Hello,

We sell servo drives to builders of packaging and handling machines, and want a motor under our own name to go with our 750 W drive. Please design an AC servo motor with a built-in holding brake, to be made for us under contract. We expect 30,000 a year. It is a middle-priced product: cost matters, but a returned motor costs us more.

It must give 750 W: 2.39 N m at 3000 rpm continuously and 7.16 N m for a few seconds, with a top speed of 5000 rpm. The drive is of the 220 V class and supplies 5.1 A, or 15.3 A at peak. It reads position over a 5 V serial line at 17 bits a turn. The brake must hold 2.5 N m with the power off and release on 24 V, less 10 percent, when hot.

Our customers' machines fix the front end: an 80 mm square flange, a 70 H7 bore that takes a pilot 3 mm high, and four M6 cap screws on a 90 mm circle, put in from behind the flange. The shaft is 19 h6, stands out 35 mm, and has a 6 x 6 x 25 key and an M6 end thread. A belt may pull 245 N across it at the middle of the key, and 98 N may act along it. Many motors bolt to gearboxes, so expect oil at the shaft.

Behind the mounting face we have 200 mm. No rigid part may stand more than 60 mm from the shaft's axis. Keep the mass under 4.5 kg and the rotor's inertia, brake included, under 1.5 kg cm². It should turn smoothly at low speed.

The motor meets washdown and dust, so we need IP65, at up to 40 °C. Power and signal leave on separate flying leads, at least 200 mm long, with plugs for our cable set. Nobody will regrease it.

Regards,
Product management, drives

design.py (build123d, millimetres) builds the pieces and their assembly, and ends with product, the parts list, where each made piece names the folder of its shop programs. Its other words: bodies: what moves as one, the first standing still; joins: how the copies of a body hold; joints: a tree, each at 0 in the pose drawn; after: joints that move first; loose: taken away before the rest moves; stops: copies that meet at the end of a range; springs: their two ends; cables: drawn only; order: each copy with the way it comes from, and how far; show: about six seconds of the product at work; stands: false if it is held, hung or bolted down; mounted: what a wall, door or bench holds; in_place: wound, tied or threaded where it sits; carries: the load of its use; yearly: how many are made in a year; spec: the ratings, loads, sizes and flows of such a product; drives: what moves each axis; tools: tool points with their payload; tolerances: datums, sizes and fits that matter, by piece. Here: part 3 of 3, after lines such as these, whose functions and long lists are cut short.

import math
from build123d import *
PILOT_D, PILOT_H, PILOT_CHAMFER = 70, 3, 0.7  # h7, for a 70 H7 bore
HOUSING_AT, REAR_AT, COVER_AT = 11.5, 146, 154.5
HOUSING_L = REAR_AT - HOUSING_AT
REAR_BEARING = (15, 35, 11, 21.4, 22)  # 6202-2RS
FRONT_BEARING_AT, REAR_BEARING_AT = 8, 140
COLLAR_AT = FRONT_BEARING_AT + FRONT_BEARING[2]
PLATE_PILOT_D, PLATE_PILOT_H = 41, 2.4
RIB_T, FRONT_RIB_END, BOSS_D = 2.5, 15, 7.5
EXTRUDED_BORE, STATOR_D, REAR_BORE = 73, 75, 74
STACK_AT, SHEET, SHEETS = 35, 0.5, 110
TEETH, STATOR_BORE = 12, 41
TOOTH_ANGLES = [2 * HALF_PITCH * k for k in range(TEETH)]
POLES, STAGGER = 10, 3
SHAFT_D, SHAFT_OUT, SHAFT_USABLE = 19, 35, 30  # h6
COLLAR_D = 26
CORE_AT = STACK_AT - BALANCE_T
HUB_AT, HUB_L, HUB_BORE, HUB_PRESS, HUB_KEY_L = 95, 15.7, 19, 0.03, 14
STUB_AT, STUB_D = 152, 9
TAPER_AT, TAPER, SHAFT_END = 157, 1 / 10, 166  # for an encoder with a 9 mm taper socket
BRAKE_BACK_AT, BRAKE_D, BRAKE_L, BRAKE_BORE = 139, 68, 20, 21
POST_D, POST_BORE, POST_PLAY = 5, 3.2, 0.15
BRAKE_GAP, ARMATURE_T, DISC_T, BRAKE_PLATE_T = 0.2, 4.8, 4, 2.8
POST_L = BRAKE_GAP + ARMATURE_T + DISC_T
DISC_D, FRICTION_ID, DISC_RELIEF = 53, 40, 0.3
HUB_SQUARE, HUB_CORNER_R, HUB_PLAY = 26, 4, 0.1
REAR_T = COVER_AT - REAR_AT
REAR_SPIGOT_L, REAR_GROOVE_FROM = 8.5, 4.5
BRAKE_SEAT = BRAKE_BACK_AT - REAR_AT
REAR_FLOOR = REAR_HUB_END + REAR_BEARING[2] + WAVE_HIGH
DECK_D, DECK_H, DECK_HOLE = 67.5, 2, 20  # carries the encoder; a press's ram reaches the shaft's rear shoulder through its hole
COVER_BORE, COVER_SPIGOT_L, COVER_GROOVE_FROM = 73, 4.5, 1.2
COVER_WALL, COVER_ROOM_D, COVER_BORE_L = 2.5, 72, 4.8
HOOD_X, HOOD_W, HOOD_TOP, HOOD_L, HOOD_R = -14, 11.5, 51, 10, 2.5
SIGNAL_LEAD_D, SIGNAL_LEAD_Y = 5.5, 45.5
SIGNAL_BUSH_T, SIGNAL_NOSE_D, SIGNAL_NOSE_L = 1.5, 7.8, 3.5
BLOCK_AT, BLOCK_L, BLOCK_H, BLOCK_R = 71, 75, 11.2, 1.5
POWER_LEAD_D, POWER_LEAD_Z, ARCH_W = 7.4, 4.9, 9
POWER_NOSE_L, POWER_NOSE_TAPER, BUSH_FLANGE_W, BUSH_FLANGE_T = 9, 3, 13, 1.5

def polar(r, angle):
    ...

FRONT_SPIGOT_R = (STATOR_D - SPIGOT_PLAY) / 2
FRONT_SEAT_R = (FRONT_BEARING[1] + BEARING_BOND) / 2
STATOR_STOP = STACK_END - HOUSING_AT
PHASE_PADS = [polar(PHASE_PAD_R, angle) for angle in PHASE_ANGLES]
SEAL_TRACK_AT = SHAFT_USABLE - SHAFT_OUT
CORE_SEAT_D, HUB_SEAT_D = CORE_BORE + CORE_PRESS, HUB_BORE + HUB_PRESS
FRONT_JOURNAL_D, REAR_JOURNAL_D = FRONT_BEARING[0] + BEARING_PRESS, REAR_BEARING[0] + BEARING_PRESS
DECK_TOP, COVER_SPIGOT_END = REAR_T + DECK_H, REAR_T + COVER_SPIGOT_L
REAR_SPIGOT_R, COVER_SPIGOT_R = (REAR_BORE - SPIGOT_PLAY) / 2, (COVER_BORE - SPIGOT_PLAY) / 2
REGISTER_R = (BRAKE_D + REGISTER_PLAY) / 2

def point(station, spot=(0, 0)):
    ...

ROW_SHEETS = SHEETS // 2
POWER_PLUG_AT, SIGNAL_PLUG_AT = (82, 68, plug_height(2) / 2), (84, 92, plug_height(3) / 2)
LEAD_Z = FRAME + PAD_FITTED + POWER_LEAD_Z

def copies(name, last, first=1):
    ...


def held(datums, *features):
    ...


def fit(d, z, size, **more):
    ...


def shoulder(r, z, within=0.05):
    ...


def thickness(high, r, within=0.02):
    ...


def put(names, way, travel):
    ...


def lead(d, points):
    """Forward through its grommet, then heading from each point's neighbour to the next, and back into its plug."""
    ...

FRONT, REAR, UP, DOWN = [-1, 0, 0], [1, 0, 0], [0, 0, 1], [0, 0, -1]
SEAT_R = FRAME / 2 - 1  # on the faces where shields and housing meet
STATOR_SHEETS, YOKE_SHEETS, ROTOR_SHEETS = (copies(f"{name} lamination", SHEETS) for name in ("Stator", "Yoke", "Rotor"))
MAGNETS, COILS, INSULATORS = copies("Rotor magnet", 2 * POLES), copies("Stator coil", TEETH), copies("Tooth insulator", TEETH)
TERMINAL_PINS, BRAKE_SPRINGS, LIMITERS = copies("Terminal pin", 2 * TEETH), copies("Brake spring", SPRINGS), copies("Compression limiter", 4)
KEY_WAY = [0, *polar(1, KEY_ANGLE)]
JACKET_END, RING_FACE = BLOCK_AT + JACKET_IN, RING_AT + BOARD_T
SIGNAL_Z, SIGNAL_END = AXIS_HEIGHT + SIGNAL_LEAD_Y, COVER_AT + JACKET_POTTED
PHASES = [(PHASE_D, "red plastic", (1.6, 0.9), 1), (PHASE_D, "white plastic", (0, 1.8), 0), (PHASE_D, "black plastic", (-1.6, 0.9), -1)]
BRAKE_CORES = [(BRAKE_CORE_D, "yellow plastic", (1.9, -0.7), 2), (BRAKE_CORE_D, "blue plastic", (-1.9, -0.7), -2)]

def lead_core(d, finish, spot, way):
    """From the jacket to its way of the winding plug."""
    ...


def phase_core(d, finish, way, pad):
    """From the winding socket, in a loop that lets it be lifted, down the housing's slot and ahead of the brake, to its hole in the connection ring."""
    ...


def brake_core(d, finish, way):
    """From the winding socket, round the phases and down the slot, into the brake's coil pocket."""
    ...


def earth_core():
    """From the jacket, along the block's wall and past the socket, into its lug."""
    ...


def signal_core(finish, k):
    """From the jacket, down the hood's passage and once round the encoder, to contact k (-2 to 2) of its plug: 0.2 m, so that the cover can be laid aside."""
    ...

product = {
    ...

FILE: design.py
    # Rails, all from the servo drive's cabinet, which holds the fuses and where the stop circuit cuts the drive and the brake relay:
    #   three phases, 110 V at the rated point, 5.1 A, 15.3 A peak for seconds: power plug, cores U V W, winding plug and socket, connection ring, twelve coils in star
    #   24 V, 0.43 A from the brake relay with its varistor: power plug, two brake cores, winding plug and socket, brake coil
    #   protective earth: power plug, green core, lug on the housing
    #   5 V, 0.1 A and the RS-485 pair from the drive's encoder port: encoder plug, board plug, encoder
    "cables": [
        lead(POWER_LEAD_D, [(JACKET_END, 0, LEAD_Z), (BLOCK_AT - POWER_NOSE_L, 0, LEAD_Z), (46, 2.8, 89), (28, 12, 96.5), (10, 20, 98), (-6, 30, 95),
                            (-21, 40, 83), (-29, 48, 62), (-25, 53, 42), (-5, 58, 25), (25, 64, 13), (55, 67, 6), POWER_PLUG_AT]),
        lead(SIGNAL_LEAD_D, [(SIGNAL_END, HOOD_X, SIGNAL_Z), (COVER_AT - SIGNAL_NOSE_L, HOOD_X, SIGNAL_Z), (135, -16.6, 86.6), (95, -16.8, 88.8), (66, -16, 90),
                             (44, -12, 91), (28, 3, 90), (21, 22, 86), (20, 40, 78), (23, 64, 55), (33, 80, 28), (55, 90, 11), SIGNAL_PLUG_AT]),
        *[lead_core(*core) for core in PHASES + BRAKE_CORES],
        *[phase_core(d, finish, way, pad) for (d, finish, _, way), pad in zip(PHASES, PHASE_PADS)],
        *[brake_core(d, finish, way) for d, finish, _, way in BRAKE_CORES],
        earth_core(),
        *[signal_core(f"{colour} plastic", k - 2) for k, colour in enumerate(("red", "black", "grey", "white", "blue"))],
    ],
    "order": [
        *[{"group": f"wound tooth {k + 1}", "steps": [{"put": [INSULATORS[k]]}, put(TERMINAL_PINS[2 * k:2 * k + 2], REAR, 5), {"put": [COILS[k]], "in_place": "wound"}]}
          for k in range(TEETH)],
        {"group": "stator", "steps": [
            {"put": STATOR_SHEETS[:1]},
            *[put(sheet, REAR, 5) for sheet in STATOR_SHEETS[1:]],
            *[put(f"@wound tooth {k + 1}", [0, *polar(1, angle)], 15) for k, angle in enumerate(TOOTH_ANGLES)],
            *[put(sheet, FRONT, 65) for sheet in YOKE_SHEETS[::-1]],
            {"put": ["Stator potting-1"], "in_place": "poured"},
            put("Connection ring-1", REAR, 10)]},
        {"group": "brake coil", "steps": [{"put": ["Brake bobbin-1"]}, {"put": ["Brake coil-1"], "in_place": "wound"}]},
        {"group": "brake", "steps": [
            {"put": ["Brake body-1"]},
            put("@brake coil", FRONT, 20),
            put(BRAKE_SPRINGS, FRONT, 15),
            put("Brake armature-1", FRONT, 10),
            put(copies("Brake post", 3), FRONT, 12),
            put("Friction disc-1", FRONT, 10),
            put("Brake plate-1", FRONT, 10),
            put(copies("Post screw with thread lock", 3), FRONT, 20)]},
        {"group": "rotor", "steps": [
            {"put": ["Shaft-1"]},
            put("Balance ring-1", REAR, 140),
            *[put(sheet, REAR, 135) for sheet in ROTOR_SHEETS[:ROW_SHEETS]],
            put(MAGNETS[:POLES], REAR, 135),
            *[put(sheet, REAR, 110) for sheet in ROTOR_SHEETS[ROW_SHEETS:]],
            put(MAGNETS[POLES:], REAR, 110),
            put("Balance ring-2", REAR, 80),
            {"put": ["Magnet band-1"], "in_place": "wound"},
            put("Hub key-1", KEY_WAY, 20),
            put("Brake hub-1", REAR, 75),
            put("Hub circlip-1", REAR, 60),  # the rotor is balanced now
            put("@brake", REAR, 65),  # released by 24 V, so that its disc finds the hub
            put(["Rear bearing outer ring-1", "Rear bearing inner ring-1"], REAR, 30)]},  # pressed on by its inner ring, while the shaft's bare collar stands on the anvil
        {"group": "front end", "steps": [
            {"put": ["Front shield-1"]},
            put("Front O-ring-1", REAR, 20),
            put(["Front bearing outer ring-1", "Front bearing inner ring-1"], REAR, 25),
            put("Bore circlip-1", REAR, 10)]},
        {"group": "rear end", "steps": [
            {"put": ["Rear shield-1"]},
            put("Rear O-ring-1", FRONT, 10),
            put("Cover O-ring-1", REAR, 10),
            put("Wave washer-1", FRONT, 20),
            put("@rotor", FRONT, 35),  # the outer ring slides into its seat, and the brake into its register
            put(copies("Brake screw with thread lock", 3), REAR, 35)]},
        {"group": "cover", "steps": [
            {"put": ["Encoder cover-1"]},
            put("Encoder lead grommet-1", UP, 15),  # it comes on the lead, as the ferrule does
            put("Lead ferrule-1", UP, 15),
            {"put": ["Hood potting-1"], "in_place": "poured"}]},
        {"group": "block", "steps": [{"put": ["Power block-1"]}, put(LIMITERS, DOWN, 8)]},
        {"group": "oil seal", "steps": [{"put": ["Seal plate-1"]}, put("Shaft seal-1", REAR, 12)]},
        {"put": ["Housing-1"]},
        put("Stator pin-1", UP, 10),
        put("@stator", FRONT, 95),  # into the heated housing, along the pin
        put("Slot grommet-1", UP, 10),
        put("@front end", FRONT, 20),
        put(copies("Shield screw with thread lock", 4), FRONT, 25),
        # On a guide, against the magnets' pull. A tube in the open front backs the front bearing's inner ring, and the ram presses on the shaft's rear shoulder
        put("@rear end", REAR, 190),
        put("Shaft circlip-1", FRONT, 50),
        put(copies("Shield screw with thread lock", 8, 5), REAR, 25),
        put(["Encoder body-1", "Encoder hub-1"], REAR, 15),  # its zero is stored afterwards, with the rotor held by direct current
        put("Hub screw with thread lock-1", REAR, 20),
        put(copies("Encoder screw with thread lock", 2), REAR, 25),
        put("Board plug-1", UP, 25),  # on the cores' service loop, with the cover lying beside the motor
        put("@cover", REAR, 30),
        put(copies("Cover screw", 4), REAR, 35),
        put("Block gasket-1", UP, 15),
        put("Cable clamp-1", UP, 10),
        put("Winding socket-1", UP, 10),  # its contacts, crimped on the leads that come up through the slot, are clicked in first
        put("Winding plug-1", FRONT, 8),  # the power lead comes with this plug, its lug and its bush, and is connected in the open
        put("Earth lug-1", UP, 10),
        put("Earth washer-1", UP, 10),
        put("Earth screw-1", UP, 10),
        put("Power lead grommet-1", UP, 15),
        put("@block", UP, 15),
        put(copies("Block screw with sealant", 4), UP, 20),
        put("Seal plate O-ring-1", FRONT, 45),
        put("@oil seal", FRONT, 45),
        put(copies("Seal plate screw with thread lock", 3), FRONT, 20),
        put("Shaft key-1", KEY_WAY, 15),
        put("Shaft cap-1", FRONT, 40),
        put("Label-1", [0, -1, 0], 10),
        put(["Power plug-1", "Encoder plug-1"], UP, 20),  # crimped to their leads, once those are threaded through the bushes
    ],
    "show": [
        {"move": {"cap": 50}, "seconds": 1},
        {"move": {"brake": BRAKE_GAP}, "seconds": 0.3},
        {"move": {"shaft": 1080}, "seconds": 2.2},
        {"move": {"shaft": 900}, "seconds": 0.7},
        {"move": {"shaft": 0}, "seconds": 1.6},
        {"move": {"brake": 0}, "seconds": 0.3},
    ],
    # The shoulders hold the rotor within 0.2 of the rear shield: the brake clears the rear bearing by 1, and the hub's circlip the armature by 2
    "tolerances": {
        "Housing": held([(SEAT_R, 0, 0), (STATOR_D / 2, 0, STACK_AT)],
                        fit(STATOR_D, STACK_AT, "JS7"), fit(REAR_BORE, HOUSING_L - REAR_SPIGOT_L / 2, "H7", position=0.03),
                        shoulder(SEAT_R, HOUSING_L), shoulder((STATOR_D + REAR_BORE) / 4, STATOR_STOP, 0.1)),
        "Front shield": held([(SEAT_R, 0, HOUSING_AT), (FRONT_SPIGOT_R, 0, HOUSING_AT + 1)],
                             fit(2 * FRONT_SPIGOT_R, HOUSING_AT + 1, "h7"), fit(2 * FRONT_SEAT_R, FRONT_RIB_END, "JS7", position=0.02, ra=0.8),
                             fit(PILOT_D, -PILOT_H / 2, "h7", position=0.04), fit(PLATE_PILOT_D, FRONT_BEARING_AT - 1, "H7"),
                             shoulder(FRONT_SEAT_R - 1, FRONT_BEARING_AT)),
        "Rear shield": held([(SEAT_R, 0, 0), (REAR_SPIGOT_R, 0, -1)],
                            fit(2 * REAR_SPIGOT_R, -1, "h7"), fit(REAR_BEARING[1], 0, "H7", position=0.02, ra=0.8), fit(2 * COVER_SPIGOT_R, REAR_T + 0.5, "h8"),
                            shoulder(REGISTER_R - 0.4, BRAKE_SEAT), shoulder(DECK_HOLE / 2 + 2, REAR_FLOOR), shoulder(DECK_HOLE, DECK_TOP, 0.1)),
        "Encoder cover": held([(SEAT_R, 0, 0)], fit(COVER_BORE, COVER_BORE_L / 2, "H8")),
        "Shaft": held([(COLLAR_D / 2 - 1, 0, COLLAR_AT), (FRONT_JOURNAL_D / 2, 0, COLLAR_AT - 1)],
                      fit(FRONT_JOURNAL_D, COLLAR_AT - 1, "js5", ra=0.4), fit(REAR_JOURNAL_D, REAR_AT, "js5", position=0.015, ra=0.4),
                      fit(SHAFT_D, SEAL_TRACK_AT - 1, "h6", position=0.02), fit(CORE_SEAT_D, CORE_AT + 1, "js6"), fit(HUB_SEAT_D, HUB_AT + 0.5, "js6"),
                      fit(STUB_D, TAPER_AT - 1, "h6", position=0.02),  # ground in one plunge with the taper, which starts from it
                      shoulder(REAR_JOURNAL_D / 2 + 1, REAR_BEARING_AT), shoulder(HUB_BORE / 2 + 0.5, HUB_AT, 0.1)),
        "Brake hub": held([(HUB_SQUARE / 2 - 1, 0, 0)], fit(HUB_BORE, HUB_L / 2, "H7", at=[-HUB_BORE / 2, 0, HUB_L / 2]), shoulder(-HUB_SQUARE / 2, HUB_L, 0.1)),
        "Brake body": thickness(BRAKE_L, BRAKE_BORE / 2 + 2, 0.1),
        # These three set the brake's gap: at 0.26 a hot coil on 21.6 V still pulls 300 N, against the springs' 262
        "Brake post": thickness(POST_L, (POST_D + POST_BORE) / 4),
        "Brake armature": thickness(ARMATURE_T, FRICTION_ID / 2),
        "Friction disc": thickness(DISC_T, DISC_D / 2 - 1),
    },
    "carries": [{"on": ["Shaft-1"], "newtons": 245}],
    "stands": False,
    "mounted": ["Front shield-1"],
    "spec": {"grams": 3800, "watts": 750, "volts": 220, "ip": 65, "rpm": 5000, "mates": [["Front shield-1", "PCD 90"], ["Shaft-1", "M6"]],
             "loads": [{"joint": "shaft", "newton_metres": 7.16}, {"on": "Shaft-1", "newtons": 98, "way": REAR, "at": point(-SHAFT_OUT)}]},
}
